A small flooring contractor lays ground slabs in houses, garages and sheds, where two people now drag a straightedge on their knees. It needs a battery-electric, walk-behind, laser-guided concrete screed with a 1.8 m head. One person drives it through fresh concrete and over reinforcing mesh, and each end of the head keeps to the plane of a rotating laser.

The machine must reach back rooms through a narrow doorway. Whatever comes off for that must come off and go back without tools. It works in splashing grout, must stop its wheels when the operator lets go, and is sometimes craned to an upper floor.

The maker is a small sheet-metal and welding shop with two fitters. It can spend £5,000 on special tooling.

| Need | Target or limit |
|---|---|
| Yearly volume | 40 |
| Head | 1.8 m |
| Overall, with head | 2.7 m long, 2.15 m wide, 2.4 m high |
| Doorway, head off | 750 mm |
| Mass, for a light trailer | at most 550 kg |
| Slab thickness | 60 to 200 mm |
| Stones in the concrete | up to 20 mm |
| Mesh bars | up to 12 mm |
| Drag on the head | 1 kN |
| Concrete clinging to the head | 20 kg |
| Speed | 5 m/min working, at least 20 m/min travelling |
| Finished level | within 3 mm of the laser plane |
| Supply | 24 V, at most 3.2 kW continuous |
| Running time at full power | at least 1 hour |
| Sealing | IP54 |
| Ramps, head on | 7 degrees |
| Production cost | at most £22,000 |

---

The machine drives into the pour with its head raised, lowers it and backs out, so the head wipes away the wheel tracks. Drag is 1 kN. I limit the working pull to 1.5 kN and size the structure for that, with 20 kg of concrete on the head.

**Wheels in wet concrete**

The underside must clear a 200 mm slab and its heaps. On 700 mm tyres the lowest edge, the rear sill, stands at 250 mm. Tyres of 600 mm would drop it to 200 mm, into the surface. All four wheels drive: 1.5 kN × 0.35 m / 4 = 131 N m each, against 300 N m from a 24 V gearmotor. A 7 degree ramp at 550 kg needs only 660 N in all.

Skid steering would drag the mesh sideways. Steered front wheels, turned 35 degrees, would each reach about 220 mm inward from their middle planes and leave about 215 mm between them for the frame. I therefore hinge the machine between its axles on a 30 mm kingpin. If only one rear wheel pulls, at its rating, the hinge sees 857 N × 0.328 m = 281 N m. A 6 kN screw actuator gives at least 527 N m at full lock, where its lever is 88 mm. The rear axle rolls 8 degrees each way, so all wheels stay down and the head follows the front axle.

The cost limit settles the axles: one design built twice, with four equal hubs and drives. Steering and lift also use the same type of bought actuator. Each gearmotor rides on its hub shaft, tied to the axle box only by a torque arm with a rubber bush, so wheel loads stay in the hub's taper bearings.

**Two ends, one laser plane**

The head needs a long, slow lift for travel and short, quick corrections for the laser. Doing both in the masts would lengthen them by 400 mm and put the receivers near 2.5 m, above the height limit. So parallel links lift 400 mm and two masts add 100 mm. The links are 450 mm long. Links of 750 mm would swing less, but bring the machine to about 2.75 m.

Head, crossbeam and masts weigh an estimated 138 kg, or 158 kg with concrete. With the lift right down, the load acts at 403 mm and the actuator at 133 mm: 1.55 kN × 403 / 133 = 4.7 kN of its 6 kN, before the weight of links and carrier.

A front tyre meeting a 12 mm bar at 5 m/min rises at up to 22 mm/s, which becomes 35 mm/s at the head. The lift moves both ends together and can't correct one alone, so each mast gets its own ball screw, at 62 mm/s. The screw takes lengthwise load only. A chromed 40 x 6 mm S355 pole takes the drag in two bushes with middles 526 mm apart. At full reach, half of 1.5 kN acts 586 mm below the lower bush: 440 N m / 4,775 mm³ = 92 MPa, or about 260 MPa if it all catches at the plough's end. With a friction of 0.4 and the pull at the middle, weight and friction need about 1.6 kN per mast, against 2 kN.

When one end stands 100 mm higher, the distance between the feet grows from 984 to 989 mm. The left foot is therefore pinned and the right one slides in a slot.

A screw actuator in the top link levels the head's pitch by 4.4 degrees each way while the wheels climb. At the 1.5 kN limit it sees 1.5 kN × 490 / 233 = 3.2 kN, of 5 kN.

**Moving the surplus**

A plough alone would have to push all the surplus along. Mine leaves 5 mm, which an auger carries out to the right: 5 mm × 1.8 m × 83 mm/s = 0.75 L/s. Two flights of 100 mm diameter and lead sweep about 2.9 L/s at 300 rpm. Partly filled and slipping, I estimate 0.8 L/s, still to be tested; if it carries less, the plough's slots let its edge be set lower.

A motor in line with the auger would make the head at least 2.19 m wide. I lay it above and drive by chain.

Behind the auger a beam vibrates at 50 Hz on six rubber bobbins. It needs depth for stiffness, flanges for bolts and a trailing sole, so most of the tooling money goes into one aluminium extrusion die. The chain guard is printed in PA12, because 40 a year don't repay a mould.

**Taking the head off**

The crossbeam hangs from the carrier on two hooks over a 30 mm bar. A pin with a clip locks it, and two hand screws press out the play. Wedges centre it from 18 mm aside. Eight plugs, each with its own shell, contacts or key, part the leads. The head is set down on timbers.

**Making and wiring it**

Frames are laser-cut S355, mostly 10 mm, and covers are folded S235 of 2 or 3 mm. The bush seats and the link pins' holes are reamed after welding, so weld distortion doesn't reach these fits. The fitters build hubs, masts and head on the bench, join the axles and frames, add lift and cabinet, then hang the crossbeam and pin on the head.

The 25.6 V, 200 Ah battery sits over the rear axle, against the head's weight. Four leads cross the steering joint in loops 472 mm long; longer ones would sag into the steering stop. Six head leads hang in loops clipped under the crossbeam; the receivers' two are coiled. Covers have gaskets, and leads pass grommets, glands or sealed sockets. A socket spanner releases each wheel brake through the axle box.

**Against the brief**

- Volume: one die and no moulds suit 40 a year, but the two fitters' hours per machine are still to be worked out.
- Head: met at the plough, 1,806 mm. The beam finishes 1,730 mm, so passes must overlap.
- Overall size: met, at 2.45 m long with the links level and the head upright, 1.92 m wide and 2.08 m high.
- Doorway: met only as drawn, at 744 mm, with 3 mm a side and the steering straight. Tolerances of tyres and welds can use that up and must be added before release. The coupling needs no tools.
- Mass: met by my tally of pieces, 484 kg. The specification says 440 kg, so the first machine gets weighed.
- Slab thickness: met, with the masts near mid-stroke, where the lift takes the beam's sole from the floor to 311 mm.
- Stones: met, with 21 mm at the two narrowest places. Round the flights 29 mm or more stays open, but lengthwise flights of the full 1,750 mm would leave only about 15 mm at the outlet hanger and 11 mm at the left bearing's nuts. They are therefore cut by 10 mm at the left and 6 mm at the right: 11 + 10 and 15 + 6 both give 21 mm. At the outlet they still end 6 mm past the beam. Welding can shift either gap by more than the 1 mm to spare, so the fitters measure both on each head before they cut the flights. The driver backs the auger off when it jams.
- Mesh bars: met on mast speed, but missed on pull at full drag. The 1.5 kN limit then leaves 0.5 kN, which lifts 0.5 × 83 / 22 = 1.9 kN over a bar, and the head alone puts 2.1 kN on the front axle. The controller must allow more pull for the climb, and the structure be checked for it.
- Drag and clinging concrete: the drives meet them with the pull at the middle. If 1 kN catches at the plough's end with the masts right down, one mast needs about 2.5 kN at a friction of 0.4, above its 2 kN rating but within its 3.6 kN peak; the motor's maker must say for how long. With 1.5 kN at the plough's end I estimate 245 MPa in the hood and 5.4 mm of bending, to be tested.
- Speed: met at work, at 5 m/min. The drives reach 22 m/min, but travelling speed stays missed until the ramp test has set how low the head must be carried.
- Level: to be tested.
- Power: not shown yet. Work takes about 1.6 kW at the shafts, or 2.7 kW at an assumed 60 % efficiency, but self-locking screws give under 50 %. The draw has to be summed drive by drive.
- Running time: met, 5.1 kWh / 3.2 kW = 1.6 h.
- IP54: to be tested.
- Ramp: the pull suffices. I estimate that it tips head-first at 16 degrees with the head up and loaded, sooner in a hard stop, so the head is carried low and uphill. To be tested. The controller holds the wheels to 5 m/min whenever the lift stands above a carrying height, which that test has to set; until then it holds them to 5 m/min at every height.
- Letting go: the presence lever switches off wheels, auger and vibrator. That the wheels' spring brakes fall in with it isn't shown; the safe-off circuit must cut their current too.
- Craning: three eyes surround the centre of mass; a proof lift is to be done.
- Cost: not costed, nor is the die priced against the £5,000 for tooling; both need quotes. Shared axles, the shared actuator and plate work serve it.

Some clearances are tight. With the screws' full stroke of 200 mm only 25 mm would stay open above the raised yokes, and 22 mm under the soft wiper lips. The masts follow the laser only while the lever is held, 2 m away, which keeps the driver's hands out but not a helper's. An aluminium stop, pressed into each thrust cup, therefore halts the ball nut 100 mm lower, and the grease hole sits lower to match. That leaves 22 + 100 = 122 mm for a hand or an arm, and half of the stroke, of which a mesh bar takes 12 × 35 / 22 = 19 mm. With the full stroke's tilt and full pitch the deflector would pass the front tyre by an estimated 7 mm. The stops halve the tilt and so leave more, to be measured on the first machine.

design.py (build123d, millimetres) builds the pieces and their assembly, and ends with product, the parts list, where each made piece names the folder of its shop programs. Its other words: bodies: what moves as one, the first standing still; joins: how the copies of a body hold; joints: a tree, each at 0 in the pose drawn; stops: copies that meet at the end of a range; loops: pins that close a linkage; couples: gears, screws, belts and cables; rolls: how it runs on the floor; cables: drawn only; order: each copy with the way it comes from, and how far; show: about six seconds of the product at work; along: threaded on before the wire is fixed; yearly: how many are made in a year; spec: the ratings, loads, sizes and flows of such a product; drives: what moves each axis; tools: tool points with their payload; unit: two parts of one bought reducer or screw. Part 1 of 6:

FILE: design.py
"""Battery-electric, laser-guided concrete screed with a 1.8 m auger head.

The origin lies on the floor under the kingpin; +y points to the head. The rear unit is drawn
steered, and its sizes hold in its own frame. Masts and head hang at their stops, MAST_DROP below their sizes.
"""
import math
from collections import defaultdict

from build123d import *


# ---------------------------------------------------------------- sizes
# Stance
STEER = 17
STEER_LOCK, ROLL_LOCK = 35, 8  # each way
WHEEL_R, TRACK = 350, 656  # without its head it passes a 750 mm opening
REAR_Y, FRONT_Y = -250, 675  # the axles, from the kingpin

# Fits
RUN = 0.05  # off a pin that runs in a bush
SLIP = 0.3  # on a cut hole that takes a pin or a tube
END_PLAY = 0.5
COVER_PLAY = 1.5  # on each side of door and console
PRESS, BUSH_PRESS = 0.03, 0.06  # off the seat of a bearing's cup; on a bush as sold
CLEAR = {3: 3.4, 4: 4.5, 5: 5.5, 6: 6.6, 8: 9, 10: 11, 12: 13.5, 16: 17.5, 30: 31}
PITCH = {3: 0.5, 4: 0.7, 5: 0.8, 6: 1, 8: 1.25, 10: 1.5, 12: 1.75, 16: 2}
PLATE, GUSSET, SKIN, COVER_T = 10, 8, 3, 2  # frame plates, webs, shells, covers
EDGE_BREAK, HAND_OPENING = 0.3, 200  # blanks too large for the tumbler are brushed, also in openings so long all round
FOAM_T, FOAM_GAP, DOOR_FOAM_T = 3, 2, 6  # gaskets, free and fitted
SEAL_WASHER = (16, 6.6, 2)  # fills a cover's play at its screws

# Standard parts
CAP_HEAD = {3: (5.5, 2.5), 4: (7, 3), 5: (8.5, 4), 6: (10, 5), 8: (13, 6), 10: (16, 8)}  # ISO 4762: head, key
NUT = {6: (10, 5.2, 7), 8: (13, 6.8, 9.2), 10: (16, 8.4, 11.4), 12: (18, 10.8, 14.4), 16: (24, 14.8, 14.8), 30: (46, 12, 12)}  # flats, height of the hexagon, height in all
WASHER, WHEEL_WASHER = {8: (16, 8.4, 1.6), 10: (20, 10.5, 2), 12: (24, 13, 2.5)}, (37, 13, 3)  # ISO 7089; ISO 7093 M12
CLINCH_HOLE, CLINCH_BODY, CLINCH_SHANK = 8.7, (11, 4), 0.9  # M6 clinch nuts carry the M6 threads in sheet
STUD_FLANGE, THUMB_SCREW = {6: 7.5, 8: 9}, (24, 5, 12, 15)  # ISO 13918 PT; DIN 464 M6: head, its height, collar, height in all
LOCK_NUT_H = 9  # KMK 1 and KMK 6
BUTTON_HEAD = {6: (10.5, 3.3, 4)}  # ISO 7380: head, height, key
HEX_HEAD = {6: (10, 4), 8: (13, 5.3), 10: (16, 6.4), 12: (18, 7.5), 16: (24, 10)}  # ISO 4017: flats, height
CIRCLIP = {12: (11.5, 1, 1.8, 3.3), 16: (15.2, 1, 2.2, 3.7), 28: (26.6, 1.5, 3.2, 4.7)}  # DIN 471: groove, thickness, back, lug
SHIMS, SHIM_T = {10: 16, 12: 18, 16: 22}, 1  # DIN 988; thinner or thicker ones take up what plate and coat stray
WELD_NUT = (14, 6.5)  # DIN 929 M8
SPRING_PIN_D, SPRING_PIN_L, SPRING_PIN_WALL, SPRING_PIN_CHAMFER, SPRING_PIN_SLOT = 8, 50, 1.5, 1.8, 0.96  # ISO 8752, fitted
GLAND_D, GLAND_THREAD, GLAND_FLATS, GLAND_H, GLAND_NUT = 16, 6, 18, 21, (19, 2.8)  # M16 x 1.5, for cables of 5 to 9 mm
BUSH = {20: (26, 25, 32, 3), 30: (38, 30, 46, 4)}  # outside, length, flange, its thickness
PIN_END = 5  # beyond the work, with the circlip groove
KEEPER, KEEPER_SCREWS, KEEPER_BITE, KEEPER_PLAY = (60, 20, 5), 36, 4, 0.2  # a plate in a slot keeps each main pin from turning
GROMMET_HOLE, THICK_LEAD, THIN_LEAD, TWIN = 30, 10, 5, 6  # grommets are pierced to their cables; twins lie so far off the middle
P_CLIP = {8: (14, 5, 280), 10: (14.5, 5.65, 284), 12: (15, 6.25, 288), 15: (16, 7.08, 292)}  # by cable: to the screw, the liner's straight and its arc
P_CLIP_W, P_CLIP_T, P_CLIP_LINER, P_CLIP_WIDE, P_CLIP_BEND, P_CLIP_TOE, P_CLIP_FOOT = 15, 1, 1.8, 17.4, 1.5, 7.5, 2.2
SWITCH_HOLE, ROCKER_HOLE, ROCKER_WINDOW, GAUGE_HOLE = 22.3, (21, 37), (22, 40), 52  # 22 mm controls, Carling V rockers, 52 mm gauge
ROCKER_LENSES = [(-12, 9.5), (12, 14.5)]  # along the rocker, and how high

# Wheel: 80/100-21 tyre on a 1.60 x 21 rim (ISO 4249-3: seat 534.9, 40.5 between flanges 12 high, well 8 deep)
BEAD_D, RIM_WIDTH, RIM_FLANGE, RIM_WELL, RIM_BELLY, RIM_OUTER = 534.9, 40.5, 12, 8, 253, 26
BEAD_R, RIM_INNER = BEAD_D / 2, RIM_WIDTH / 2
RIM_R = BEAD_R + RIM_FLANGE
RIM_HALF = [(RIM_BELLY, 14), (259, RIM_OUTER), (RIM_R, RIM_OUTER), (RIM_R, RIM_INNER), (BEAD_R, RIM_INNER), (BEAD_R, 12), (BEAD_R - RIM_WELL, 8)]
RIM_SECTION = RIM_HALF + [(r, -z) for r, z in reversed(RIM_HALF)]
CARCASS_R, CARCASS_SECTION, KNOB, KNOB_PITCHES = 304, 37, (14, 15, 15), 44
BEAD_GRIP, RIM_LOCKS = 0.4, (90, 270)  # the beads are stretched so far; two rim locks press them on their seats
RIM_LOCK, RIM_LOCK_R, RIM_LOCK_STUD, RIM_NUT_SAG, DISC_NOTCH = (60, 28, 12), 272, 32, 0.12, 32
DISC_T, DISC_WINDOW, DISC_WINDOWS, DISC_WINDOW_R = 6, 56, 5, 195
HUB_FLANGE_D, HUB_FLANGE_T, HUB_KEYHOLE = 148, 12, 16  # the hub's screws and their key pass the flange
HUB_SPIGOT = 35  # the flange is welded on it against a shoulder, and faced afterwards; it centres the disc
WHEEL_BOLTS = [(50, 0), (0, 50), (-50, 0), (0, -50)]

# Axle box, from the axle's middle; the motors point along +y
BOX_X, BOX_Y, BOX_Z, BOX_T, BOX_SIDE_T = 170, (-65, 305), 65, 4, 6
BOX_CABLE_Y, BOX_FLANGE, BOX_TOE = 200, 28, 12  # the walls end in outward flanges, and the pan hangs under these
PAN_T, PAN_LIP, PAN_HALF, PAN_SPACER, PAN_FOAM_T, PAN_GASKET_W = 2, 14, 158, (10, 6.4, 4), 6, 8  # spacers set the gasket's squeeze
PAN_SCREWS, PAN_DRAINS = [(x, y) for x in (-140, 0, 140) for y in (BOX_Y[0] - 18, BOX_Y[1] + 18)], [(0, BOX_Y[0] + 20), (0, BOX_Y[1] - 20)]
SHIELD, SHIELD_L = 120, 80
# Hub, outward from the box's side
HOUSING_D, HOUSING_SPIGOT, HOUSING_SPIGOT_L, HOUSING_PCD = 112, 76, 6, 98  # the spigot centres it in the box's side
TAPER_BORE, TAPER_D, TAPER_W, TAPER_CUP_W = 30, 62, 17.25, 14  # bearing 30206
INNER_CONE, OUTER_CUP, SEAL_AT, SEAL_W = -9, 48, 72, 7  # the nut and its locking screw stand clear of the housing
CONE_FRONT, CONE_SPACER_D, NILOS_T = 1.25, 38, 0.3  # the nut is drawn tight on a spacer, which is faced to leave 0.05 of end play
SHAFT_D, SHAFT_DRIVE_D, SHAFT_DRIVE_END, HUB_FLANGE_AT = 40, 28, -132, 138
HUB_THREAD, HUB_KEY, HUB_KEY_AT, HUB_KEY_DEPTH = (-21, -11), (80, 8, 7), -74, 4  # M30 x 1.5; DIN 6885 key
# The gear motor rides on the shaft, and only a torque arm with a rubber bush ties it to the box
GEARMOTOR_FACE, GEARMOTOR_Z, GEARMOTOR_END = -24, -74, 285  # its side, and the motor's axis and far end
GEARMOTOR_SLEEVE, GEARMOTOR_SLEEVE_END, GEARMOTOR_THREAD = 45, -126, 24  # the hollow output
GEARMOTOR_SCREW, GEARMOTOR_DOWELS, DOWEL = (92, 0), [(92, -32), (92, 32)], (12, 24)  # the dowels pass its torque to the arm
DOWEL_FLOAT = 0.5  # one dowel stands in a slot, which takes up so much each way in their distance
TORQUE_ARM_T, TORQUE_EYE, TORQUE_EYE_R, TORQUE_BUSH, TORQUE_CORE = 6, (262, -32), 24, (32, 16), (18, 12, 20)
BRAKE_RELEASES = [(s * (BOX_X + GEARMOTOR_Z), 0) for s in (-1, 1)]  # in the box's far wall, in line with the motors
MOTOR_PLUG_X = BOX_X + GEARMOTOR_Z - HOUSING_D / 2
# Roll pivot on the rear axle
ROLL_UP, ROLL_TUBE_D, ROLL_TUBE_L, SADDLE_Y, FORK_HALF = 100, 50, 80, 20, 150

# Rear body
SHELL_X, BODY_BACK, BODY_FRONT, BODY_TOP, TOP_T = 194, -380, -120, 920, 6
BODY_X, SHELL_BACK = SHELL_X + COVER_PLAY + COVER_T, BODY_BACK + 2 * SKIN
FLOOR_Z, SHELF_Z, NOSE_HALF, NOSE_R, HEADER = 490, 750, 100, 45, 8
DOOR_Z, SILL_Z, SILL_KNEE, SILL_TILT, LEG_FRONT, DOOR_FLANGE = 347, 250, 300, 15, -330, 28
DOOR_SCREWS, DOOR_SIDE_SCREWS = [(-133, 697), (133, 697)], [(-364, 400), (-364, 870)]
DOOR_BAR_H, DOOR_BAR_SCREW_Y, DOOR_BAR_CORNER, DOOR_GASKET_W = 40, -340, 15, 8
SILL_SCREWS = [(-176, -14), (176, -14)]  # from the sill's fold
SILL_HOLES, SILL_HOLE_D = [(-154, 318), (115, 318)], 5
PANEL_HALF, PANEL_Z, PANEL_SCREWS = 159, (763, 910), [(-55, 779), (33, 779)]
STOP_HEAD_D, CONTROL_D, CONTROL_DEPTH, COLLAR_D, PLUG_L = 64, 22, 42, 30, 62
KEY_AT, STOP_AT, GAUGE_AT, ROCKER_AT = (-92, 878), (-8, 878), (66, 874), (116, 878)
HOLDER_Z, HOLDER_HALF, HOLDER_EAR, HOLDER_OUT, HOLDER_NOTCH = (474, 584), 64, 102, 38, (44, 70)
HOLDER_SCREWS = [(x, z) for x in (-91, 91) for z in (484, 572)]
RATING_PLATE, RATING_PLATE_AT = (150, 20, 1.5), (-50, 312)
BATTERY_STEP, BATTERY_POSTS = (40, 32), [(-80, -347), (80, -347)]
BATTERY = (360, 244, 242)  # eight 200 Ah cells of 174 x 54 x 205, in two rows of four
BATTERY_FLOOR_SCREWS, BATTERY_WALL_SCREWS = [(-130, -354), (130, -354)], [(-150, 726), (150, 726)]
TRAY_HALF, TRAY_Y, TRAY_T, TRAY_SCREWS = 180, (-325, -128), 6, [(-165, -310), (165, -310)]
REAR_GROMMETS = [(-140, 860), (-45, 890), (45, 890)]  # in the front wall
KINGPIN_LOOP = 472  # of each lead between rear body and cabinet: enough for full lock, and too short to hang into the steering stop
CHARGE_INLET, EARTH_STUD, AERIAL_AT, BAR_CABLE_AT = (-270, 860), (-190, 880), (0, -325), (0, -185)  # inlet and stud
# Boxed electrics: length, width, height, screw spacing
DRIVER, CHARGER, CONTACTOR, SAFETY_RELAY = (110, 90, 40, 98), (190, 90, 55, 178), (84, 50, 62, 72), (90, 46, 80, 78)
FUSE_BOX, FUSE_BLOCK, RADIO = (130, 70, 36, 118), (150, 50, 34, 138), (60, 50, 26, 48)
FOOT_T = 4
TRAY_LAYOUT = {"Charger": (CHARGER, (-80, -180, 0)), "Motor driver": (DRIVER, (110, -180, 0)), "Fuse box": (FUSE_BOX, (104, -268, 0)), "Contactor-1": (CONTACTOR, (8, -274, 90)),
               "Contactor-2": (CONTACTOR, (-46, -274, 90)), "Safety relay": (SAFETY_RELAY, (-98, -276, 90)), "Radio": (RADIO, (-150, -272, 90))}  # place and turn

# Handlebar
BAR_D, BAR_WALL, BAR_BEND_R, BAR_Y, BAR_Z = 25, 3, 60, -255, 1003
BAR_HALF = [(188, BAR_Y, BAR_Z), (258, -660, 1168), (258, -950, 1136)]
BAR_PATH = [(-x, y, z) for x, y, z in reversed(BAR_HALF)] + BAR_HALF
RISER, RISER_Y = (90, 50, 48), -272
CLAMP_W, CLAMP_H, CLAMP_BACK, CLAMP_CAP, CLAMP_GAP, CLAMP_CHAMFER = 100, 70, 37, 22, 0.5, 8
CLAMP_OUTLINE = [(CLAMP_W / 2 - CLAMP_CHAMFER, -CLAMP_H / 2), (CLAMP_W / 2, CLAMP_CHAMFER - CLAMP_H / 2), (CLAMP_W / 2, CLAMP_H / 2 - 3), (CLAMP_W / 2 - 3, CLAMP_H / 2)]
CLAMP_SCREWS, CLAMP_BOLT_X, CLAMP_BOLT_BACK = [(x, y) for x in (-16, 16) for y in (-23, 23)], 34, 25
CLAMP_BOSS, CLAMP_BOSS_BACK, CLAMP_PEG, CLAMP_KNOB, CLAMP_KNOB_L = (56, 6), 8, (8, 8), (42, 7), 30  # the knob: across, and behind the bar
GRIP_D, GRIP_L, POD_AT, POD, BUTTON_BOX_AT = 33, 130, -170, (42, 48, 60), -228  # along the bar, from its end
TIE_SHARES, TIE_X, TIE_LEAD = (0.8, 0.28), -94, 15.2  # along each leg; on the straight; from the bar's axis to the lead's
BUTTON_BOX, BUTTON_BOX_OUT, KEYPAD, KEYPAD_OUT = (60, 64, 44), (66, -22), (49, 38, 14), (45, 47)

# Steering
KINGPIN_D, KINGPIN_TUBE_D, KINGPIN_TUBE_BORE, STEER_LEVER = 30, 60, 34, 110
STEER_ANCHOR, PEG_Y, PEG_D, HORN_R, HORN_ANGLE = (102, 395), 70, 30, 85, 49
NECK_Z, BULKHEAD_Y, NECK_WINDOW = (535, 712), 312, (62, 250, 70)
BULKHEAD_Z = (530, 730)
REAR_EYE, REAR_EYE_R, REAR_EYE_BASE = (145, 765), 32, 90  # the third leg of a sling: the centre of mass lies between the eyes, with or without the head
# Screw actuator of steering and lift
RAM_SHUT, RAM_STROKE, RAM_PIN, RAM_EYE, RAM_SLOT, RAM_THROAT, RAM_ROD, RAM_MOTOR_X = 320, 150, 12, 30, 10.5, 36, 30, -48
TAB_REACH, TAB_BASE, TAB_R = 43, 40, 16

# Front frame
FRAME_X, DECK_Z, POST_Y, POST_TOP = 145, 640, (596, 702), 920
FRAME_WINDOW, LIFTING_EYE, CROSS_PLATE_Z = ((515, 530), 150), ((649, 880), 36), (600, 800)
BUTTRESS_W, BUTTRESS_RELIEF = (60, 30), 10  # at deck and top: each frame side holds the bulkhead up to the upper neck plate
# Lift linkage
LINK_L, LINK_W, LINK_PIN, LINK_TUBE_D, LINK_TUBE_BORE, LINK_SPIGOT, LINK_CHEEK_X = 450, 60, 20, 40, 24, 37, 122
LIFT_Y, LIFT_Z, LIFT_POSE, LIFT_SWING = 649, (560, 820), 20, 26.4
LIFT_ANCHOR_UP, LIFT_EAR = 170, (383, 55)
CARRIER_Y = LIFT_Y + LINK_L * math.cos(math.radians(LIFT_POSE))
CARRIER_Z = [z + LINK_L * math.sin(math.radians(LIFT_POSE)) for z in LIFT_Z]
TOP_CHEEK_X, TOP_CHEEK_T, BRIDGE, BRIDGE_AT = 42, 6, (40, 15), 375
# A flanged screw actuator in the top link keeps the head level while the wheels ride over the mesh: 10 mm give 2.2 degrees
TRIM_AT, TRIM_PLATE_H, TRIM_CASE, TRIM_PILOT, TRIM_SCREWS = 335, 80, (72, 62), 40, [(x, y) for x in (-26, 26) for y in (-26, 26)]
TRIM_ROD, TRIM_ROD_L, TRIM_STUD, TRIM_STROKE, TRIM_MOTOR, TRIM_MOTOR_X = 25, 100, (16, 35), 20, (60, 130), -18  # the stroke is each way
# Quick coupling
COUPLING_Y, COUPLING_Z, LOCK_Z, COUPLING_D, LOCK_TUBE_WALL, HOOK_X, COUPLING_HALF = 1119, 965, 815, 30, 4.5, 175, 205
STOP_PAD, STOP_PAD_T = (76, 170, 835, 890), 5  # the hung head leans on these, with the lock pin's holes in line
HOOK_GUIDE_Y, HOOK_GUIDE_Z = (1085, 1105, 1143), 845  # wedges centre a head that stands up to 18 mm aside
JACK_X, JACK_Z, JACK_Y, JACK_BLOCK, JACK_SCREW = 90, 875, 1100, 25, (12, 60)  # two tommy screws press all play out of hooks and lock pin
LOCK_NOSE, LOCK_NOSE_L, LOCK_ENDS = 4, 14, (62, 28)  # the pin's taper, and how far it stands out at the handle and at the nose
LOCK_HANDLE, LOCK_STOP, LOCK_CLIP = (10, 90, 50), (6, 32, 3.5), (4, 78, 2.5)  # diameter, length, distance from the hook

# Mudguards and lamps
GUARD_X, GUARD_TOP, GUARD_T = (272, 372), 753, 5  # thick enough to lean on
GUARD_PATH = [(860, 690), (740, GUARD_TOP), (575, GUARD_TOP), (381, 623), (381, 596)]
LAMP, LAMP_BACK = (82, 36, 50), 14
ARM_BAR, ARM_Y, ARM_END, ARM_SCREWS_X, LAMP_X = (40, 12), 625, 370, (284, 362), 330

# Cabinet and console
CABINET_X, CABINET_Y, CABINET_TOP, SKIRT_Z = 261, (326, 593), 915, 866
LEDGE_W = 12  # inside the console, for its gasket
SLOPE_Z, CONSOLE_TOP, CONSOLE_TOP_X = 948, 1134, 166  # the desk rises at 45 degrees
DECK_SCREWS, CONSOLE_SCREWS = [(s * (FRAME_X + PLATE / 2), y) for s in (-1, 1) for y in (350, 570)], [(-145, 895), (145, 895)]
CABINET_GROMMETS, CABINET_FLOOR_GROMMETS = [(-45, 845), (45, 845)], [(-20, 480), (40, 480)]
LAMP_GROMMET, CONSOLE_FRONT_SCREWS = (520, 790), [(-90, 895), (90, 895)]
TRIM_GLAND, DISPLAY_GLAND = (85, 852), (0, 1090)  # in the front walls of cabinet and console
# The head's connectors: place, shell, contacts, lead. No plug fits another's socket
SOCKETS = {"Left elevation": ((-232, 835), 28, "3 x 25 A and 8 x 5 A, key N", 10), "Right elevation": ((232, 835), 28, "3 x 25 A and 8 x 5 A, key W", 10),
           "Left receiver": ((-184, 835), 22, "7 x 5 A, key N", 5), "Right receiver": ((184, 835), 22, "7 x 5 A, key W", 5),
           "Auger": ((-232, 780), 36, "3 x 80 A", 15), "Vibrator": ((232, 780), 22, "3 x 30 A", 12),
           "Hall": ((-184, 780), 22, "5 x 5 A", 8), "Slope": ((184, 780), 22, "4 x 5 A", 8)}
MOUNT_HALF, MOUNT_Y, MOUNT_T = 252, (335, 584), 5
DRIVERS_AT, FUSE_BLOCK_AT, BOARD_AT = [(x, y) for x in (-205, 205) for y in (395, 520)], (0, 550), (0, 392)
BOARD, BOARD_HOLES, STANDOFF_H = (160, 100, 1.6), [(x, y) for x in (-74, 0, 74) for y in (-44, 44)], 10
BOARD_PLUGS = {"supply": (-55, 42), "drivers": (-25, 42), "left receiver": (12, 42), "slope": (26, 42), "right receiver": (40, 42), "lamps": (58, 42),
               "rear": (-45, -42), "display": (-15, -42), "switches": (20, -42), "indicators": (54, -42)}
# On the desk: across, and up the slope
DESK_PANEL, DESK_SWITCH_UP, DESK_ROCKERS = [(193, 172), (164, 256)], 214, (-121, -75, 75, 121)
LED_UP, LED_PITCH, LED_D, EARTH_UP = 156, 32, 8, 82
HATCH_X, HATCH_W, HATCH_UP, HATCH_OPENING, HATCH_KNOB_UP, HATCH_SCREW_UP = 149, 92, (6, 128), (68, 28, 92), 106, 16
HOOD_HALF, HOOD_TOP, HOOD_Y, HOOD_TAB = 133, 1304, (514, 590), (45, 16)
DISPLAY, DISPLAY_Z, SCREEN, VESA = (230, 134, 40), 1212, (198, 105), 75
DISPLAY_PLUG, DISPLAY_PLUG_AT = (16, 26), (70, -30)  # on its back

# Crossbeam, masts and elevation
HEAD_Y, MAST_X, SCREW_X = 1200, 492, 388
BEAM_X, BEAM_HALF_Y, BEAM_Z, BEAM_T = 522, 50, (800, 985), 4
BEAM_TOWER_X, BEAM_WAIST = 325, (200, 895)  # the top falls towards the middle
ELEVATION, TILT = (-100, 0), 6
MAST_DROP, MAST_STOP = 100, (28, 18, 4)  # the stops hold the ball nuts so far down that 122 mm stay open over the yoke for an arm; outside, bore, spigot
CLIPS = {"Hall": -215, "Auger": -251, "Left elevation": -283, "Slope": 215, "Vibrator": 251, "Right elevation": 283}  # each lead's screw under the beam
MAST, MAST_WALL, MAST_Z = 50, 2.5, (795, 1347)  # it is welded through the crossbeam, and the pole slides in it
MAST_SEAT, FOOT_BUSH_L, CAP_BUSH_L, POLE_WIPER = 44, 20, 12, (47, 5, 8)  # a bush and a wiper in each end, the seats reamed in line
YOKE_Z, YOKE_W, YOKE_H, YOKE_END = 720, 60, 50, 29
YOKE_PIN, YOKE_PIN_Z, YOKE_FLOAT, PUSH_END = 12, 738, 1, (36, 47)  # the push tube floats on a cross pin, so that only the guides take side load
POLE_D, POLE_L, POLE_COLLAR_Z, POLE_COLLAR_T = 40, 990, 1783, 12
POLE_WALL, POLE_GROUND, POLE_SEAT, POLE_CORE, POLE_THREAD = 6, 39.9, (29, 40), 28.5, 34  # ground under size for 0.02 of hard chrome
POST_D, POST_L, POST_COLLAR, POST_SPIGOT, POST_BOLT_UP = 42, 215, (123, 135), (30, 55), 40
RECEIVER_Z, RECEIVER_TURN, RECEIVER, RECEIVER_OUT = 1975, (35, 135), (66, 108, 273), 62
RECEIVER_HANDLE_TURN, RECEIVER_PLUG_L, MOTOR_PLUG = (90, 0), 72, (43, 60)
RECEIVER_SEAM, RECEIVER_LEVEL, JAW_WINDOW, JAW_WINDOW_TURN = 0.8, (30, 24, 10), (16, 30), -105
COILS = [((-418, 1180, 1590), (-262, 1070, 900)), ((398, 1180, 1565), (266, 1095, 870))]
RECEIVER_RISE, RECEIVER_SCREW_TURN, LIFT_MOTOR_D, LIFT_MOTOR_L, LIFT_MOTOR_FLANGE_T = 23, -135, 58, 231, 8
SHAFT_COUPLING, SHAFT_COUPLING_Z, BALL_NUT = (25, 34, 11), 1060, (28, 50, 48, 10)  # a jaw coupling: diameter, length, hub
LANTERN_BASE, LANTERN_BOSS, LANTERN_NECK, LANTERN_TOP, LANTERN_H, LANTERN_PCD, MOTOR_PCD = 96, 66, 50, 74, 112, 84, 66
THRUST_D, THRUST_W, CUP_D, CUP_H, CUP_FLANGE_T, CUP_ROOF_T = 32, 15.9, 58, 46, 8, 6  # bearing 3201 and the cup under it
BALL_SCREW_D, BALL_SCREW_LEAD, BALL_SCREW_L, BALL_SCREW_STOP, BALL_NUT_Z, BALL_NUT_PCD = 16, 5, 265, (19, 4), 1008, 38
PUSH_TUBE_D, PUSH_TUBE_BORE, NUT_SEAT, WIPER_D, GREASE_DOWN = 50, 26, 42, 58, 100
HANGER_D, HANGER_L, FOOT, FOOT_PIN, FOOT_Z = 30, 203, (40, 86, 40), 16, 577
HANGER_THREAD, FOOT_SLOT = (97, HANGER_L), 20  # M30 x 1.5, for two nuts and the pole
FOOT_CHEEK, FOOT_TIE, FOOT_SPACER = (-45, 82, 18), (66, -2), (16, 2.5)  # from the pin, outward and up

# Head. The plough leads, the auger throws what it leaves out at the right end, and the beam finishes.
HEAD_X, END_T, HOOD_T, STONE_GAP = 900, 6, 4, 30  # 20 mm aggregate passes all round the auger
AUGER_Z, AUGER_D, AUGER_TUBE_D, AUGER_TUBE_WALL, AUGER_HALF = 468, 100, 50, 3, 880
ROOF_FRONT, HOOD_LIP, HOOD_HEM = 1256, 22, 480  # 40 mm stay open between its lip and the beam, for stones and the hose
HOOD_BRACE = (60, 4)  # a flat bar across the hood's back corner makes a closed cell of it
PLOUGH_CUT, PLOUGH_SET = 5, 5  # its edge stands so far above the auger's, and slots set it so far each way
PLOUGH_KNEE, PLOUGH_RAKE, PLOUGH_STUDS = 470, 15, [(x, 508) for x in (-812, -360, -120, 120, 360, 812)]
WING = [(1112, 440), (1112, 548), (1086, 556), (877, 523), (846, 512), (846, 452)]
WING_BOLTS, TOE_BOLT, TOE = [(1086, 462), (1086, 516)], (880, 478), (836, 452, 60, 70)
DEFLECTOR, DEFLECTOR_X, DEFLECTOR_SPLAY = [(4, 436), (4, 548), (257, 476), (257, 454)], 424, 11  # it passes outside the tyre at full tilt
DEFLECTOR_EAR, DEFLECTOR_BOLTS, DEFLECTOR_FOOT = (0, 85, 464, 506), [(22, 480), (64, 480)], (DEFLECTOR_X + 2, 502, 472, 506)
FLIGHT_T, FLIGHT_LEAD, FLIGHT_TURNS, FLIGHT_BORE = 4, 100, 17.34, 50.4
FLIGHT_START = -869  # at the outlet; cut by 6 there and by 10 at the chain's end, the flights leave 21 mm for stones
JOURNAL_D, JOURNAL_COLLAR, STUB_SEAT, STUB_PIN_IN = 20, 26, (25, 42), 28  # the stubs are pinned in sleeves that are reamed in line after welding
AUGER_SLEEVE_L, AUGER_SLEEVE_IN = 40, 3  # it lies so far inside the tube, for its weld
STUB_ENDS, IDLE_PLAY = (967, 935), 4  # the idle collar stands clear of its bearing
FLANGE_UNIT_BOLTS, FLANGE_UNIT_T, FLANGE_UNIT_HUB, FLANGE_UNIT_RING, GRUB_Z = 90, 12, 25.5, (2.3, 33.3), 29  # UCFL204
BRACKET_UNIT_BOLTS, BRACKET_UNIT_T = [(-16, 42), (16, 42), (0, 69)], 13  # UCFB204
OUTLET_HANGER = [(28, 18), (28, 34), (48, 72)]  # from the auger's axis
CHAIN_PITCH, CHAIN_LINKS, CHAIN_ROLLER, TEETH, CHAIN_X = 12.7, 34, 8.51, 13, -943  # 08B-1
CHAIN_CENTRES = (CHAIN_LINKS - TEETH) / 2 * CHAIN_PITCH
SPROCKET_R = CHAIN_PITCH / 2 / math.sin(math.pi / TEETH)
DRIVE_KEY, DRIVE_KEY_X, DRIVE_KEY_DEPTH, AUGER_MOTOR_PCD = (20, 6, 6), 954, 3.5, 108
AUGER_GEARBOX, AUGER_MOTOR_D, AUGER_MOTOR_L, AUGER_MOTOR_CAP_L, AUGER_SPIGOT = (95, 110), 78, 305, 85, 50
CHAIN_GUARD_HALF = [(50, 426), (64, 441), (64, 500), (92, 570), (92, 630), (40, 688)]
CHAIN_GUARD_DEPTH, CHAIN_GUARD_SCREWS = 64, [(s * y, z) for s in (-1, 1) for y, z in ((66, 622), (52, 525))]
GUARD_SLEEVE, GUARD_SLEEVE_L, GUARD_BOSS, GUARD_GASKET_W, CHAIN_SET = 8, 9, 17, 6, 6  # slots under the motor tighten the chain
# Vibrating beam: a deep box with bolting flanges and a trailing sole, welded only at its free ends; y from its middle
FLOAT_Y, FLOAT_Z, FLOAT_W, FLOAT_H, FLOAT_WALL, FLOAT_NOSE = 1353, 415, 70, 100, 4, 15
FLOAT_HALF = 865  # the flights reach past it, so that the spoil falls beside its path
FLOAT_FLANGE, FLOAT_FLANGE_T, FLOAT_TAIL, FLOAT_TAIL_T, FLOAT_BOLT_Y = 56, 8, 80, 6, 46
VIBRATOR_UP, VIBRATOR_D, VIBRATOR_L, VIBRATOR_COVER_L, VIBRATOR_FOOT, VIBRATOR_BOLT_X, SENSOR = 52, 76, 210, 44, 100, 30, (70, 44, 26, 58)
# Its suspension: three bobbins a side
BOBBIN_X, BOBBIN_D, BOBBIN_L, HANGER_T, HANGER_TOP = 666, 40, 40, 5, 668
BOBBINS, BOBBIN_RIM = [(-10, 642), (44, 590), (61, 450)], 20  # the low one holds the beam's pitch against the drag
BRACKET_FOOT, BRACKET_BOLT_X, BRACKET_GUSSET = (700, 780), (725, 765), (60, 92)
ARM_BOLTS, ARM_EDGE, FLOAT_SET, FLOAT_RAKE_SET = [(-87, 582), (-87, 628)], 18, 6, 2  # slots set the beam's height and rake


# ---------------------------------------------------------------- features that many pieces share
LOW = (Align.CENTER, Align.CENTER, Align.MIN)
HIGH = (Align.CENTER, Align.CENTER, Align.MAX)
FRONT_VIEW = Plane.XZ  # sketches in x and z; its normal points to the operator
SIDE_VIEW = Plane.YZ  # sketches in y and z; its normal points to the right


def polar(r, degrees):
    return r * math.cos(math.radians(degrees)), r * math.sin(math.radians(degrees))


def bolt_circle(pcd):
    return [polar(pcd / 2, 45 + 90 * k) for k in range(4)]


def both_sides(half):
    """An outline from its right half."""
    return list(half) + [(-x, y) for x, y in reversed(half) if x]


def outline(points, r=0, mode=Mode.ADD):
    """A polygon with rounded corners, in the open sketch."""
    with BuildSketch() as shape:
        Polygon(*points, align=None)
        if r:
            fillet(shape.vertices(), r)
    add(shape.sketch, mode=mode)


def panel(x0, x1, y0, y1, r=0, mode=Mode.ADD):
    outline([(x0, y0), (x1, y0), (x1, y1), (x0, y1)], r, mode)


def holes(points, d):
    """Round holes in the open sketch."""
    with Locations(*points):
        Circle(d / 2, mode=Mode.SUBTRACT)


def drill(plane, points, d, depth):
    """Holes into the open part, from a plane whose normal points out of the metal."""
    with Locations(*[plane.location * Pos(*p) for p in points]):
        Cylinder(d / 2, depth, align=HIGH, mode=Mode.SUBTRACT)


def tap_blind(plane, points, d, depth):
    """Tapped holes, with the core hole three pitches deeper."""
    drill(plane, points, d, depth)
    drill(plane, points, round(d - PITCH[d], 1), depth + 3 * PITCH[d])


def half_section(*points):
    """A sketch of (radius, z) to revolve about z."""
    with BuildSketch(Plane.XZ) as section:
        Polygon(*points, align=None)
    return section.sketch


def folded(plane, corners, t, spans):
    """Sheet with parallel bends, inside radius t. The metal lies left of the path through the corners;
    spans is how far it reaches along the plane's normal, once or for each corner."""
    spans = spans if isinstance(spans, list) else [spans] * len(corners)
    points = [plane.from_local_coords(c) for c in corners]
    ways, across = [(b - a).normalized() for a, b in zip(points, points[1:])], plane.z_dir
    turns = [0, *(round(math.degrees(math.atan2(a.cross(b).dot(across), a.dot(b))), 9) for a, b in zip(ways, ways[1:])), 0]
    setbacks = [(2 * t if turn > 0 else t) * math.tan(math.radians(abs(turn) / 2)) for turn in turns]
    with BuildPart() as sheet:
        for k, way in enumerate(ways):
            a, b, left = points[k] + way * setbacks[k], points[k + 1] - way * setbacks[k + 1], across.cross(way)
            (a0, a1), (b0, b1) = ([p + across * s for s in span] for p, span in ((a, spans[k]), (b, spans[k + 1])))
            extrude(Face(Wire.make_polygon([a0, b0, b1, a1])), t, dir=left)
            if turn := turns[k + 1]:
                edge = Face(Wire.make_polygon([b0, b1, b1 + left * t, b0 + left * t]))
                revolve(edge, Axis(b + left * 2 * t, across) if turn > 0 else Axis(b - left * t, -across), abs(turn))
    return sheet.part


def brushed(blank, t, seam=lambda edge: False):
    """A large sheet piece once its outline and hand-sized openings are broken on both faces; along a weld seam the break stops short of the bends."""
    with BuildPart() as sheet:
        add(blank)
        in_holes, normals = {e for face in sheet.faces() for wire in face.inner_wires() if wire.length < HAND_OPENING for e in wire.edges()}, defaultdict(list)
        for face in sheet.faces():
            for e in face.edges():
                normals[e].append(face.normal_at(e @ 0.5))
        square = [e for e, ways in normals.items() if len(ways) == 2 and abs(ways[0].dot(ways[1])) < 0.1 and e not in in_holes and abs(e.length - t) > 0.001]
        chamfer([e for e in square if not seam(e)], EDGE_BREAK)
        for e in ShapeList(filter(seam, square)).filter_by(GeomType.LINE):
            with Locations(Plane(e.center(), x_dir=sum(normals[e], Vector()), z_dir=e % 0)):
                Box(EDGE_BREAK * math.sqrt(2), 4 * EDGE_BREAK, e.length - 2 * t, mode=Mode.SUBTRACT)
    return sheet.part


def filed(profile, axis):
    """A long sawn profile once the outline of both ends is broken."""
    with BuildPart() as bar:
        add(profile)
        ends = bar.faces().sort_by(axis)
        chamfer(ends[0].outer_wire().edges() + ends[-1].outer_wire().edges(), EDGE_BREAK)
    return bar.part


def keyway(plane, key, depth):
    """A closed DIN 6885 keyway in the open part; the plane lies on the shaft's crown."""
    with BuildSketch(plane) as slot:
        SlotOverall(key[0], key[1])
    extrude(slot.sketch, -depth, mode=Mode.SUBTRACT)


def keeper_at(d):
    """From a pin's axis to the middle of its keeper."""
    return d / 2 - KEEPER_BITE + KEEPER[1] / 2


def keeper_screws(d, x=0, y=0, turn=0):
    """The screws of a keeper that lies in the direction of turn from its pin."""
    (cx, cy), (dx, dy) = polar(keeper_at(d), turn), polar(KEEPER_SCREWS / 2, turn + 90)
    return [(x + cx + s * dx, y + cy + s * dy) for s in (-1, 1)]


def hexagon(flats, height, z=0, mode=Mode.ADD):
    with BuildSketch(Plane.XY.offset(z)) as flat:
        RegularPolygon(flats / 2, 6, major_radius=False)
    extrude(flat.sketch, height, mode=mode)


def steps(*rows):
    """Round steps along z in the open part: (diameter, from, to)."""
    for d, z0, z1 in rows:
        with Locations((0, 0, min(z0, z1))):
            Cylinder(d / 2, abs(z1 - z0), align=LOW)


def bore(d, z0, z1):
    with Locations((0, 0, min(z0, z1))):
        Cylinder(d / 2, abs(z1 - z0), align=LOW, mode=Mode.SUBTRACT)


def block(x0, x1, y0, y1, z0, z1, r=0, mode=Mode.ADD):
    """A block in the open part, its upright edges rounded."""
    with BuildSketch(Plane.XY.offset(z0)) as plan:
        panel(x0, x1, y0, y1, r)
    extrude(plan.sketch, z1 - z0, mode=mode)


def barrel(start, way, d, length, mode=Mode.ADD):
    """A cylinder in the open part, from a point along a direction."""
    with Locations(Plane(start, z_dir=way)):
        Cylinder(d / 2, length, align=LOW, mode=mode)


# ---------------------------------------------------------------- wheels and axles
def make_rim():
    with BuildPart() as rim:
        revolve(half_section(*RIM_SECTION), Axis.Z)
        for angle in RIM_LOCKS:
            barrel((0, 0, 0), (*polar(1, angle), 0), CLEAR[8], RIM_R, Mode.SUBTRACT)
    return rim.part


def make_wheel_disc():
    with BuildPart() as disc:
        with BuildSketch():
            Circle(RIM_BELLY - 0.2)
            holes([(0, 0)], HUB_SPIGOT + SLIP)
            holes(WHEEL_BOLTS, CLEAR[12])
            with Locations(*[Rot(0, 0, angle) * Pos(RIM_BELLY, 0) for angle in RIM_LOCKS]):  # room for the rim locks' nuts
                SlotCenterToCenter(22, DISC_NOTCH, mode=Mode.SUBTRACT)
            with PolarLocations(DISC_WINDOW_R, DISC_WINDOWS):
                SlotOverall(2 * DISC_WINDOW, DISC_WINDOW, rotation=90, mode=Mode.SUBTRACT)
        extrude(amount=DISC_T)
    return disc.part


def make_hub_shaft():
    seat, drive, land, spigot, end = TAPER_BORE / 2, SHAFT_DRIVE_D / 2 - 0.01, SHAFT_D / 2, HUB_SPIGOT / 2, HUB_FLANGE_AT + HUB_FLANGE_T + DISC_T + 2
    (start, run_out), shoulder, relief = HUB_THREAD, OUTER_CUP + TAPER_W, 13.8
    groove, ring = CIRCLIP[SHAFT_DRIVE_D][0] / 2, GEARMOTOR_SLEEVE_END - CIRCLIP[SHAFT_DRIVE_D][1] - 0.2
    with BuildPart() as shaft:
        revolve(half_section((0, SHAFT_DRIVE_END), (drive - 1, SHAFT_DRIVE_END), (drive, SHAFT_DRIVE_END + 1), (drive, ring), (groove, ring), (groove, GEARMOTOR_SLEEVE_END - 0.1),
                             (drive, GEARMOTOR_SLEEVE_END - 0.1), (drive, start), (seat, start + 1), (seat, run_out), (relief, run_out), (relief, run_out + 3), (seat, run_out + 3),
                             (seat, shoulder), (land - 1, shoulder), (land, shoulder + 3),  # the 30206 abuts on 38
                             (land, HUB_FLANGE_AT), (spigot, HUB_FLANGE_AT), (spigot, end - 1), (spigot - 1, end), (0, end)), Axis.Z)
        keyway(Plane((drive, 0, HUB_KEY_AT), x_dir=(0, 0, 1), z_dir=(1, 0, 0)), HUB_KEY, HUB_KEY_DEPTH)
    return shaft.part


def make_hub_flange():
    with BuildPart() as flange:
        with BuildSketch():
            Circle(HUB_FLANGE_D / 2)
            holes([(0, 0)], HUB_SPIGOT + SLIP)
            holes(WHEEL_BOLTS, 12)
            holes(bolt_circle(HOUSING_PCD), HUB_KEYHOLE)
        extrude(amount=HUB_FLANGE_T)
    return flange.part


def make_hub_housing():
    cup, rib, spigot, body, inner_cup, back = (TAPER_D - PRESS) / 2, 27, (HOUSING_SPIGOT - RUN) / 2, HOUSING_D / 2, INNER_CONE + TAPER_W, -HOUSING_SPIGOT_L
    with BuildPart() as housing:
        revolve(half_section((cup + 0.5, back), (spigot - 1, back), (spigot, back + 1), (spigot, 0), (body, 0), (body, SHIELD_L - 1), (body - 1, SHIELD_L),
                             (cup + 0.5, SHIELD_L), (cup, SHIELD_L - 1), (cup, OUTER_CUP), (rib, OUTER_CUP), (rib, inner_cup), (cup, inner_cup), (cup, back + 0.5)), Axis.Z)
        drill(Plane.XY.offset(SHIELD_L), bolt_circle(HOUSING_PCD), CLEAR[8], SHIELD_L)
    return housing.part


def make_cone_spacer():
    return make_ring(CONE_SPACER_D, TAPER_BORE + 0.2, OUTER_CUP - INNER_CONE - TAPER_W + 2 * CONE_FRONT)


def make_torque_arm():
    (x, y), (eye_x, eye_y), rim = GEARMOTOR_DOWELS[1], TORQUE_EYE, 14
    with BuildPart() as arm:
        with BuildSketch():
            outline([(x - rim, -y - rim), (eye_x, eye_y - TORQUE_EYE_R), (eye_x + polar(TORQUE_EYE_R, 72)[0], eye_y + polar(TORQUE_EYE_R, 72)[1]), (x + rim, y + rim), (x - rim, y + rim)])
            with Locations(TORQUE_EYE):
                Circle(TORQUE_EYE_R)
            holes([TORQUE_EYE], TORQUE_BUSH[0])
            holes(GEARMOTOR_DOWELS[:1], DOWEL[0])
            with Locations(GEARMOTOR_DOWELS[1]):
                SlotCenterToCenter(2 * DOWEL_FLOAT, DOWEL[0] + RUN, rotation=90, mode=Mode.SUBTRACT)
            holes([GEARMOTOR_SCREW], CLEAR[8])
        extrude(amount=TORQUE_ARM_T)
    return arm.part


def make_axle_box():
    (back, front), half, hem = BOX_Y, BOX_X - BOX_SIDE_T, BOX_T - BOX_Z
    with BuildPart() as box:
        add(folded(SIDE_VIEW, [(front + BOX_FLANGE, hem), (front, hem), (front, BOX_Z), (back, BOX_Z), (back, hem), (back - BOX_FLANGE, hem)], BOX_T, (-half, half)))
        drill(Plane.XY.offset(BOX_Z), [(0, BOX_CABLE_Y)], GROMMET_HOLE, BOX_T)
        drill(Plane.XY.offset(hem), PAN_SCREWS, CLINCH_HOLE, BOX_T)
        drill(FRONT_VIEW.offset(BOX_T - front), BRAKE_RELEASES, GROMMET_HOLE, BOX_T)
    return box.part


PAN_Y, PAN_Z = (BOX_Y[0] - BOX_TOE, BOX_Y[1] + BOX_TOE), -BOX_Z - PAN_SPACER[2]


def make_axle_side():
    (back, front), toe = BOX_Y, 2 * BOX_T - BOX_Z
    with BuildPart() as side:
        with BuildSketch() as face:
            outline([(PAN_Y[0], -BOX_Z), (PAN_Y[1], -BOX_Z), (PAN_Y[1], toe), (front, toe + BOX_TOE), (front, BOX_Z), (back, BOX_Z), (back, toe + BOX_TOE), (PAN_Y[0], toe)])
            fillet(face.vertices().group_by(Axis.Y)[-1], 2 * BOX_T)
            holes([(0, 0)], HOUSING_SPIGOT + SLIP)
            holes(bolt_circle(HOUSING_PCD), CLEAR[8])
            holes([TORQUE_EYE], CLEAR[12])
        extrude(amount=BOX_SIDE_T)
    return side.part


def make_grout_shield():
    with BuildPart() as shield:
        with BuildSketch():
            RectangleRounded(SHIELD, SHIELD, 2 * SKIN)
            RectangleRounded(SHIELD - 2 * SKIN, SHIELD - 2 * SKIN, SKIN, mode=Mode.SUBTRACT)
        extrude(amount=SHIELD_L - END_PLAY)
    return shield.part


def make_shield_cover():
    with BuildPart() as cover:
        with BuildSketch():
            RectangleRounded(SHIELD, SHIELD, 2 * SKIN)
            holes([(0, 0)], SHAFT_D + 2)
            holes(bolt_circle(HOUSING_PCD), CLEAR[8])
        extrude(amount=COVER_T)
    return cover.part

def make_belly_pan():
    """Flat under the box, with drip lips turned down at its sides."""
    (back, front), lip = PAN_Y, PAN_Z - PAN_LIP
    with BuildPart() as pan:
        add(folded(FRONT_VIEW, [(BOX_X + PAN_T * 2, lip), (BOX_X + PAN_T * 2, PAN_Z), (-BOX_X - PAN_T * 2, PAN_Z), (-BOX_X - PAN_T * 2, lip)], PAN_T, (-front, -back)))
        block(-PAN_HALF, PAN_HALF, BOX_Y[0] - BOX_FLANGE, BOX_Y[1] + BOX_FLANGE, PAN_Z - PAN_T, PAN_Z, 6)
        drill(Plane.XY.offset(PAN_Z), PAN_SCREWS + PAN_DRAINS, CLEAR[6], PAN_T)
    return pan.part


def make_pan_gasket():
    """It seals on the box's flanges and on the edges of its sides."""
    back, front = PAN_Y
    with BuildPart() as gasket:
        with BuildSketch():
            panel(-BOX_X, BOX_X, back, front, 2)
            panel(-PAN_HALF, PAN_HALF, BOX_Y[0] - BOX_FLANGE, BOX_Y[1] + BOX_FLANGE, 6)
            panel(PAN_GASKET_W - BOX_X, BOX_X - PAN_GASKET_W, back + PAN_GASKET_W, front - PAN_GASKET_W, 4, Mode.SUBTRACT)
            holes(PAN_SCREWS, PAN_SPACER[0])
        extrude(amount=PAN_FOAM_T)
    return gasket.part


def bush_seat(pin):
    return BUSH[pin][1] - BUSH[pin][3] + 2


def bushed_tube(d, inside, length, pin, spigot=None, shoulder=None):
    """A tube with a seat for a flanged bush at each end, and there turned down to a spigot if it has one."""
    seat, depth, end, r = BUSH[pin][0] / 2, bush_seat(pin), length / 2, (spigot or d) / 2
    half = [(inside / 2, end - depth), (seat, end - depth), (seat, end - 0.7), (seat + 0.7, end), (r - 0.5, end), (r, end - 0.5)]
    if spigot:
        half += [(r, shoulder), (d / 2, shoulder)]
    with BuildPart() as tube:
        revolve(half_section(*half, *[(r, -z) for r, z in reversed(half)]), Axis.Z)
    return tube.part


def pivot_pin(d, grip):
    """A ground pin with a DIN 471 groove at each end."""
    r, groove, inner, end = (d - RUN) / 2, CIRCLIP[d][0] / 2, grip / 2, grip / 2 + PIN_END
    outer = inner + CIRCLIP[d][1] + 0.1
    half = [(r, inner), (groove, inner), (groove, outer), (r, outer), (r, end - 1), (r - 1, end), (0, end)]
    with BuildPart() as pin:
        revolve(half_section(*half, *[(x, -z) for x, z in reversed(half)]), Axis.Z)
    return pin.part


def keeper_pin(d, grip):
    """A ground pin with a slot for its keeper."""
    r, end = (d - RUN) / 2, grip / 2 + KEEPER[2] + PIN_END
    with BuildPart() as pin:
        revolve(half_section((0, -grip / 2 - 2), (r - 1, -grip / 2 - 2), (r, -grip / 2), (r, end - 1), (r - 1, end), (0, end)), Axis.Z)
        block(d / 2 - KEEPER_BITE, d, -d, d, grip / 2 - KEEPER_PLAY, grip / 2 + KEEPER[2] + KEEPER_PLAY, mode=Mode.SUBTRACT)
    return pin.part


def make_pin_keeper():
    with BuildPart() as keeper:
        with BuildSketch():
            RectangleRounded(KEEPER[1], KEEPER[0], 3)
            holes([(0, s * KEEPER_SCREWS / 2) for s in (-1, 1)], CLEAR[6])
        extrude(amount=KEEPER[2])
    return keeper.part


FORK_Y = ROLL_TUBE_L / 2 + BUSH[KINGPIN_D][3] + END_PLAY
ROLL_GRIP = 2 * (FORK_Y + PLATE)


def make_roll_tube():
    return bushed_tube(ROLL_TUBE_D, KINGPIN_TUBE_BORE, ROLL_TUBE_L, KINGPIN_D)


def make_roll_pin():
    return keeper_pin(KINGPIN_D, ROLL_GRIP)


def make_roll_saddle():
    base = BOX_Z - ROLL_UP
    with BuildPart() as saddle:
        with BuildSketch():
            outline(both_sides([(BOX_X, base), (BOX_X, base + 12), (22, 34)]), 4)
            holes([(0, 0)], ROLL_TUBE_D + SLIP)
        extrude(amount=PLATE)
    return saddle.part


def make_roll_fork():
    # the sloping lower edges land on the axle box at full roll
    def edge(x):
        return x, (BOX_Z - ROLL_UP) / math.cos(math.radians(ROLL_LOCK)) + x * math.tan(math.radians(ROLL_LOCK))

    with BuildPart() as fork:
        with BuildSketch():
            outline(both_sides([edge(38), edge(FORK_HALF), (FORK_HALF, FLOOR_Z - WHEEL_R - ROLL_UP)]), 3)
            holes([(0, 0)], KINGPIN_D + SLIP)
            holes(keeper_screws(KINGPIN_D, turn=90), 6)
        extrude(amount=PLATE)
    return fork.part


# ---------------------------------------------------------------- rear body
INSIDE_X, INSIDE_FRONT, SHELL_TOP = SHELL_X - SKIN, BODY_FRONT - SKIN, BODY_TOP - TOP_T
DECK_HALF = [(INSIDE_X, SHELL_BACK), (INSIDE_X, INSIDE_FRONT - 5), (INSIDE_X - 5, INSIDE_FRONT), (NOSE_HALF, INSIDE_FRONT), (NOSE_HALF, BODY_FRONT + 15)]
DOOR_FACE, DOOR_BAR_X = FRONT_VIEW.offset(-BODY_BACK), INSIDE_X - SLIP
SILL_FOOT = (SHELL_BACK + (SILL_KNEE - SILL_Z) * math.tan(math.radians(SILL_TILT)), SILL_Z)
SILL_SEAT = Plane((0, SHELL_BACK, SILL_KNEE), x_dir=(1, 0, 0), z_dir=(0, *polar(-1, SILL_TILT)))  # behind the sill's lower leg


def make_rear_shell():
    with BuildPart() as shell:
        add(folded(Plane.XY, [(SHELL_X, SHELL_BACK), (SHELL_X, BODY_FRONT), (-SHELL_X, BODY_FRONT), (-SHELL_X, SHELL_BACK)], SKIN, (FLOOR_Z, SHELL_TOP)))
        with BuildSketch(SIDE_VIEW.offset(INSIDE_X), SIDE_VIEW.offset(-SHELL_X)):  # legs behind the axle
            outline([(SHELL_BACK, SILL_KNEE), SILL_FOOT, (LEG_FRONT - 14, SILL_Z), (LEG_FRONT, SILL_Z + 30), (LEG_FRONT, FLOOR_Z - 35), (LEG_FRONT + 35, FLOOR_Z), (SHELL_BACK, FLOOR_Z)])
        extrude(amount=SKIN)
        with BuildSketch(FRONT_VIEW.offset(-BODY_FRONT)):  # the noses of floor and shelf pass the front wall
            panel(-NOSE_HALF - SLIP, NOSE_HALF + SLIP, FLOOR_Z, FLOOR_Z + PLATE)
            panel(-NOSE_HALF - 2 - SLIP, NOSE_HALF + 2 + SLIP, SHELF_Z, SHELF_Z + PLATE + SLIP)  # with the radii at its root
        extrude(amount=SKIN, mode=Mode.SUBTRACT)
        wall, side = FRONT_VIEW.offset(-INSIDE_FRONT), SIDE_VIEW.offset(SHELL_X)
        drill(wall, REAR_GROMMETS, GROMMET_HOLE, SKIN)
        drill(wall, BATTERY_WALL_SCREWS, CLEAR[8], SKIN)
        drill(side, DOOR_SIDE_SCREWS, CLINCH_HOLE, 2 * SHELL_X)
        drill(side, [(DOOR_BAR_SCREW_Y, DOOR_SCREWS[0][1])], CLEAR[6], 2 * SHELL_X)
        drill(SIDE_VIEW.offset(-INSIDE_X), [CHARGE_INLET], SWITCH_HOLE, SKIN)
    return shell.part


def make_rear_floor():
    left = [(-x, y) for x, y in reversed(DECK_HALF)]
    with BuildPart() as floor:
        with BuildSketch():
            outline([*DECK_HALF, (NOSE_HALF - 20, -TAB_R - 20), (STEER_LEVER, -TAB_R), (STEER_LEVER, TAB_R), (0, TAB_R), polar(NOSE_R, 155), *left])
            Circle(NOSE_R + 1)
            with Locations((STEER_LEVER, 0)):  # steering lever
                Circle(TAB_R)
            holes([(0, 0)], KINGPIN_D + SLIP)
            holes([(STEER_LEVER, 0)], RAM_PIN)
            holes(BATTERY_FLOOR_SCREWS, CLEAR[8])
        extrude(amount=PLATE)
    return floor.part


def make_rear_shelf():
    horn = [(HORN_R, 20), polar(HORN_R, 90 - HORN_ANGLE), polar(NOSE_R, 90 - HORN_ANGLE), (0, NOSE_R + 4)]  # meets the steering peg just past full lock
    with BuildPart() as shelf:
        with BuildSketch():
            outline(both_sides([(120, SHELL_BACK + 40), (120, SHELL_BACK), *DECK_HALF, *horn]), 2)
            holes([(0, 0)], KINGPIN_D + SLIP)
            holes(keeper_screws(KINGPIN_D, turn=-90), 6)
            holes(TRAY_SCREWS, CLEAR[6])
            panel(-135, 135, -300, -165, 20, Mode.SUBTRACT)
        extrude(amount=PLATE)
    return shelf.part


def make_rear_top():
    with BuildPart() as top:
        with BuildSketch():
            outline(both_sides([(BODY_X + 2, BODY_BACK - 4), (BODY_X + 2, BODY_FRONT + 4), (0, BODY_FRONT + 40)]), 8)
            holes([BAR_CABLE_AT], GROMMET_HOLE)
            holes([AERIAL_AT], 6)
        extrude(amount=TOP_T)
    return top.part


def make_door_header():
    with BuildPart() as bar:
        block(-INSIDE_X, INSIDE_X, SHELL_BACK, SHELL_BACK + HEADER, SHELL_TOP - HEADER, SHELL_TOP)
    return bar.part


def panel_cut_outs():
    holes([KEY_AT, STOP_AT], SWITCH_HOLE)
    holes([GAUGE_AT], GAUGE_HOLE)
    with Locations(ROCKER_AT):
        Rectangle(*ROCKER_WINDOW, mode=Mode.SUBTRACT)


def make_door():
    front = BODY_BACK + DOOR_FLANGE
    with BuildPart() as door:
        add(folded(Plane.XY, [(-BODY_X, front), (-BODY_X, BODY_BACK), (BODY_X, BODY_BACK), (BODY_X, front)], COVER_T, (DOOR_Z, SHELL_TOP - 1)))
        drill(DOOR_FACE, [KEY_AT, STOP_AT], SWITCH_HOLE, COVER_T)
        drill(DOOR_FACE, [GAUGE_AT], GAUGE_HOLE, COVER_T)
        with Locations(DOOR_FACE.location * Pos(*ROCKER_AT)):
            Box(*ROCKER_HOLE, COVER_T, align=HIGH, mode=Mode.SUBTRACT)
        drill(DOOR_FACE, DOOR_SCREWS, CLEAR[6], COVER_T)
        drill(DOOR_FACE, HOLDER_SCREWS + PANEL_SCREWS, CLINCH_HOLE, COVER_T)
        drill(SIDE_VIEW.offset(BODY_X), DOOR_SIDE_SCREWS, CLEAR[6], 2 * BODY_X)
    return door.part


def make_door_gasket():
    """It seals on the edges of shell and floor, and on the header."""
    half, low, high = SHELL_X - 1, FLOOR_Z + 2, SHELL_TOP - 1
    with BuildPart() as gasket:
        with BuildSketch():
            panel(-half, half, low, high, 2)
            panel(DOOR_GASKET_W - half, half - DOOR_GASKET_W, low + DOOR_GASKET_W, SHELL_TOP - HEADER, 4, Mode.SUBTRACT)
        extrude(amount=-DOOR_FOAM_T)
    return gasket.part


def make_door_bar():
    half, back, front, z = DOOR_BAR_X, BODY_BACK + COVER_T, DOOR_BAR_SCREW_Y + 14, DOOR_SCREWS[0][1]
    path = [(half - DOOR_BAR_CORNER, back), (half, back + DOOR_BAR_CORNER), (half, front)]  # its corners pass the door's gasket
    with BuildPart() as bar:
        add(folded(Plane.XY, [(-x, y) for x, y in reversed(path)] + path, SKIN, (z - DOOR_BAR_H / 2, z + DOOR_BAR_H / 2)))
        drill(FRONT_VIEW.offset(-back), DOOR_SCREWS, CLINCH_HOLE, SKIN)
        drill(SIDE_VIEW.offset(half), [(DOOR_BAR_SCREW_Y, z)], CLINCH_HOLE, 2 * half)
    return bar.part


def make_switch_panel():
    with BuildPart() as plate:
        with BuildSketch() as face:
            panel(-PANEL_HALF, PANEL_HALF, *PANEL_Z)
            chamfer(face.vertices(), 15)
            panel_cut_outs()
            holes(PANEL_SCREWS, CLEAR[6])
        extrude(amount=COVER_T)
    return plate.part


def make_cable_holder():
    path, (wide, deep) = [(HOLDER_HALF, -HOLDER_OUT), (HOLDER_HALF, -SKIN), (HOLDER_EAR, -SKIN)], HOLDER_NOTCH
    with BuildPart() as holder:
        add(folded(Plane.XY, [(-x, y) for x, y in reversed(path)] + path, SKIN, HOLDER_Z))
        fillet(holder.edges().filter_by(Axis.Y).filter_by(lambda e: abs(e.center().X) > HOLDER_EAR - 1), 8)
        with BuildSketch(FRONT_VIEW.offset(HOLDER_OUT)):
            panel(-wide / 2, wide / 2, HOLDER_Z[1] - deep, HOLDER_Z[1] + deep, 14)
        extrude(amount=-SKIN, mode=Mode.SUBTRACT)
        drill(FRONT_VIEW.offset(SKIN), HOLDER_SCREWS, CLEAR[6], SKIN)
    return holder.part


def make_sill():
    with BuildPart() as sill:
        add(folded(SIDE_VIEW, [SILL_FOOT, (SHELL_BACK, SILL_KNEE), (SHELL_BACK, DOOR_Z - 1)], SKIN, (-SHELL_X, SHELL_X)))
        drill(SILL_SEAT.offset(SKIN), SILL_SCREWS, CLEAR[6], SKIN)
        drill(FRONT_VIEW.offset(SKIN - SHELL_BACK), SILL_HOLES, SILL_HOLE_D, SKIN)
    return sill.part


def make_sill_bar():
    z = SILL_SCREWS[0][1]
    with BuildPart() as bar:
        with BuildSketch():
            panel(-INSIDE_X, INSIDE_X, z - 12, z + 12)
            holes(SILL_SCREWS, 6)
        extrude(amount=-TOP_T)
    return bar.part


def make_rating_plate():
    with BuildPart() as plate:
        with BuildSketch():
            RectangleRounded(*RATING_PLATE[:2], 2)
        extrude(amount=RATING_PLATE[2])
    return plate.part


def foot_screws(box, x=0, y=0, turn=0):
    """Where the two screws of a boxed unit stand."""
    return [(x + dx, y + dy) for dx, dy in (polar(box[3] / 2, turn), polar(-box[3] / 2, turn))]


def make_power_tray():
    with BuildPart() as tray:
        with BuildSketch():
            panel(-TRAY_HALF, TRAY_HALF, *TRAY_Y, 6)
            holes(TRAY_SCREWS, 6)
            holes([p for box, at in TRAY_LAYOUT.values() for p in foot_screws(box, *at)], 4)
        extrude(amount=TRAY_T)
    return tray.part


# ---------------------------------------------------------------- handlebar
def make_handlebar():
    with BuildPart() as bar:
        with BuildLine() as path:
            FilletPolyline(*BAR_PATH, radius=BAR_BEND_R)
        with BuildSketch(Plane(BAR_PATH[0], z_dir=Vector(BAR_PATH[1]) - Vector(BAR_PATH[0]))):
            Circle(BAR_D / 2)
            Circle(BAR_D / 2 - BAR_WALL, mode=Mode.SUBTRACT)
        sweep(path=path.wire())
    return bar.part


def make_riser():
    with BuildPart() as riser:
        Box(*RISER, align=LOW)
        tap_blind(Plane.XY.offset(RISER[2]), [(s * CLAMP_BOLT_X, BAR_Y - CLAMP_BOLT_BACK - RISER_Y) for s in (-1, 1)], 10, 24)
    return riser.part


def clamp_half(depth):
    """Half of the handlebar's clamp, in the open part: the bar lies along x, the metal below z = 0."""
    with BuildSketch(Plane.XY.offset(-CLAMP_GAP)) as face:
        outline(both_sides(CLAMP_OUTLINE))
    extrude(face.sketch, CLAMP_GAP - depth)
    barrel((-CLAMP_W / 2, 0, 0), (1, 0, 0), BAR_D, CLAMP_W, Mode.SUBTRACT)
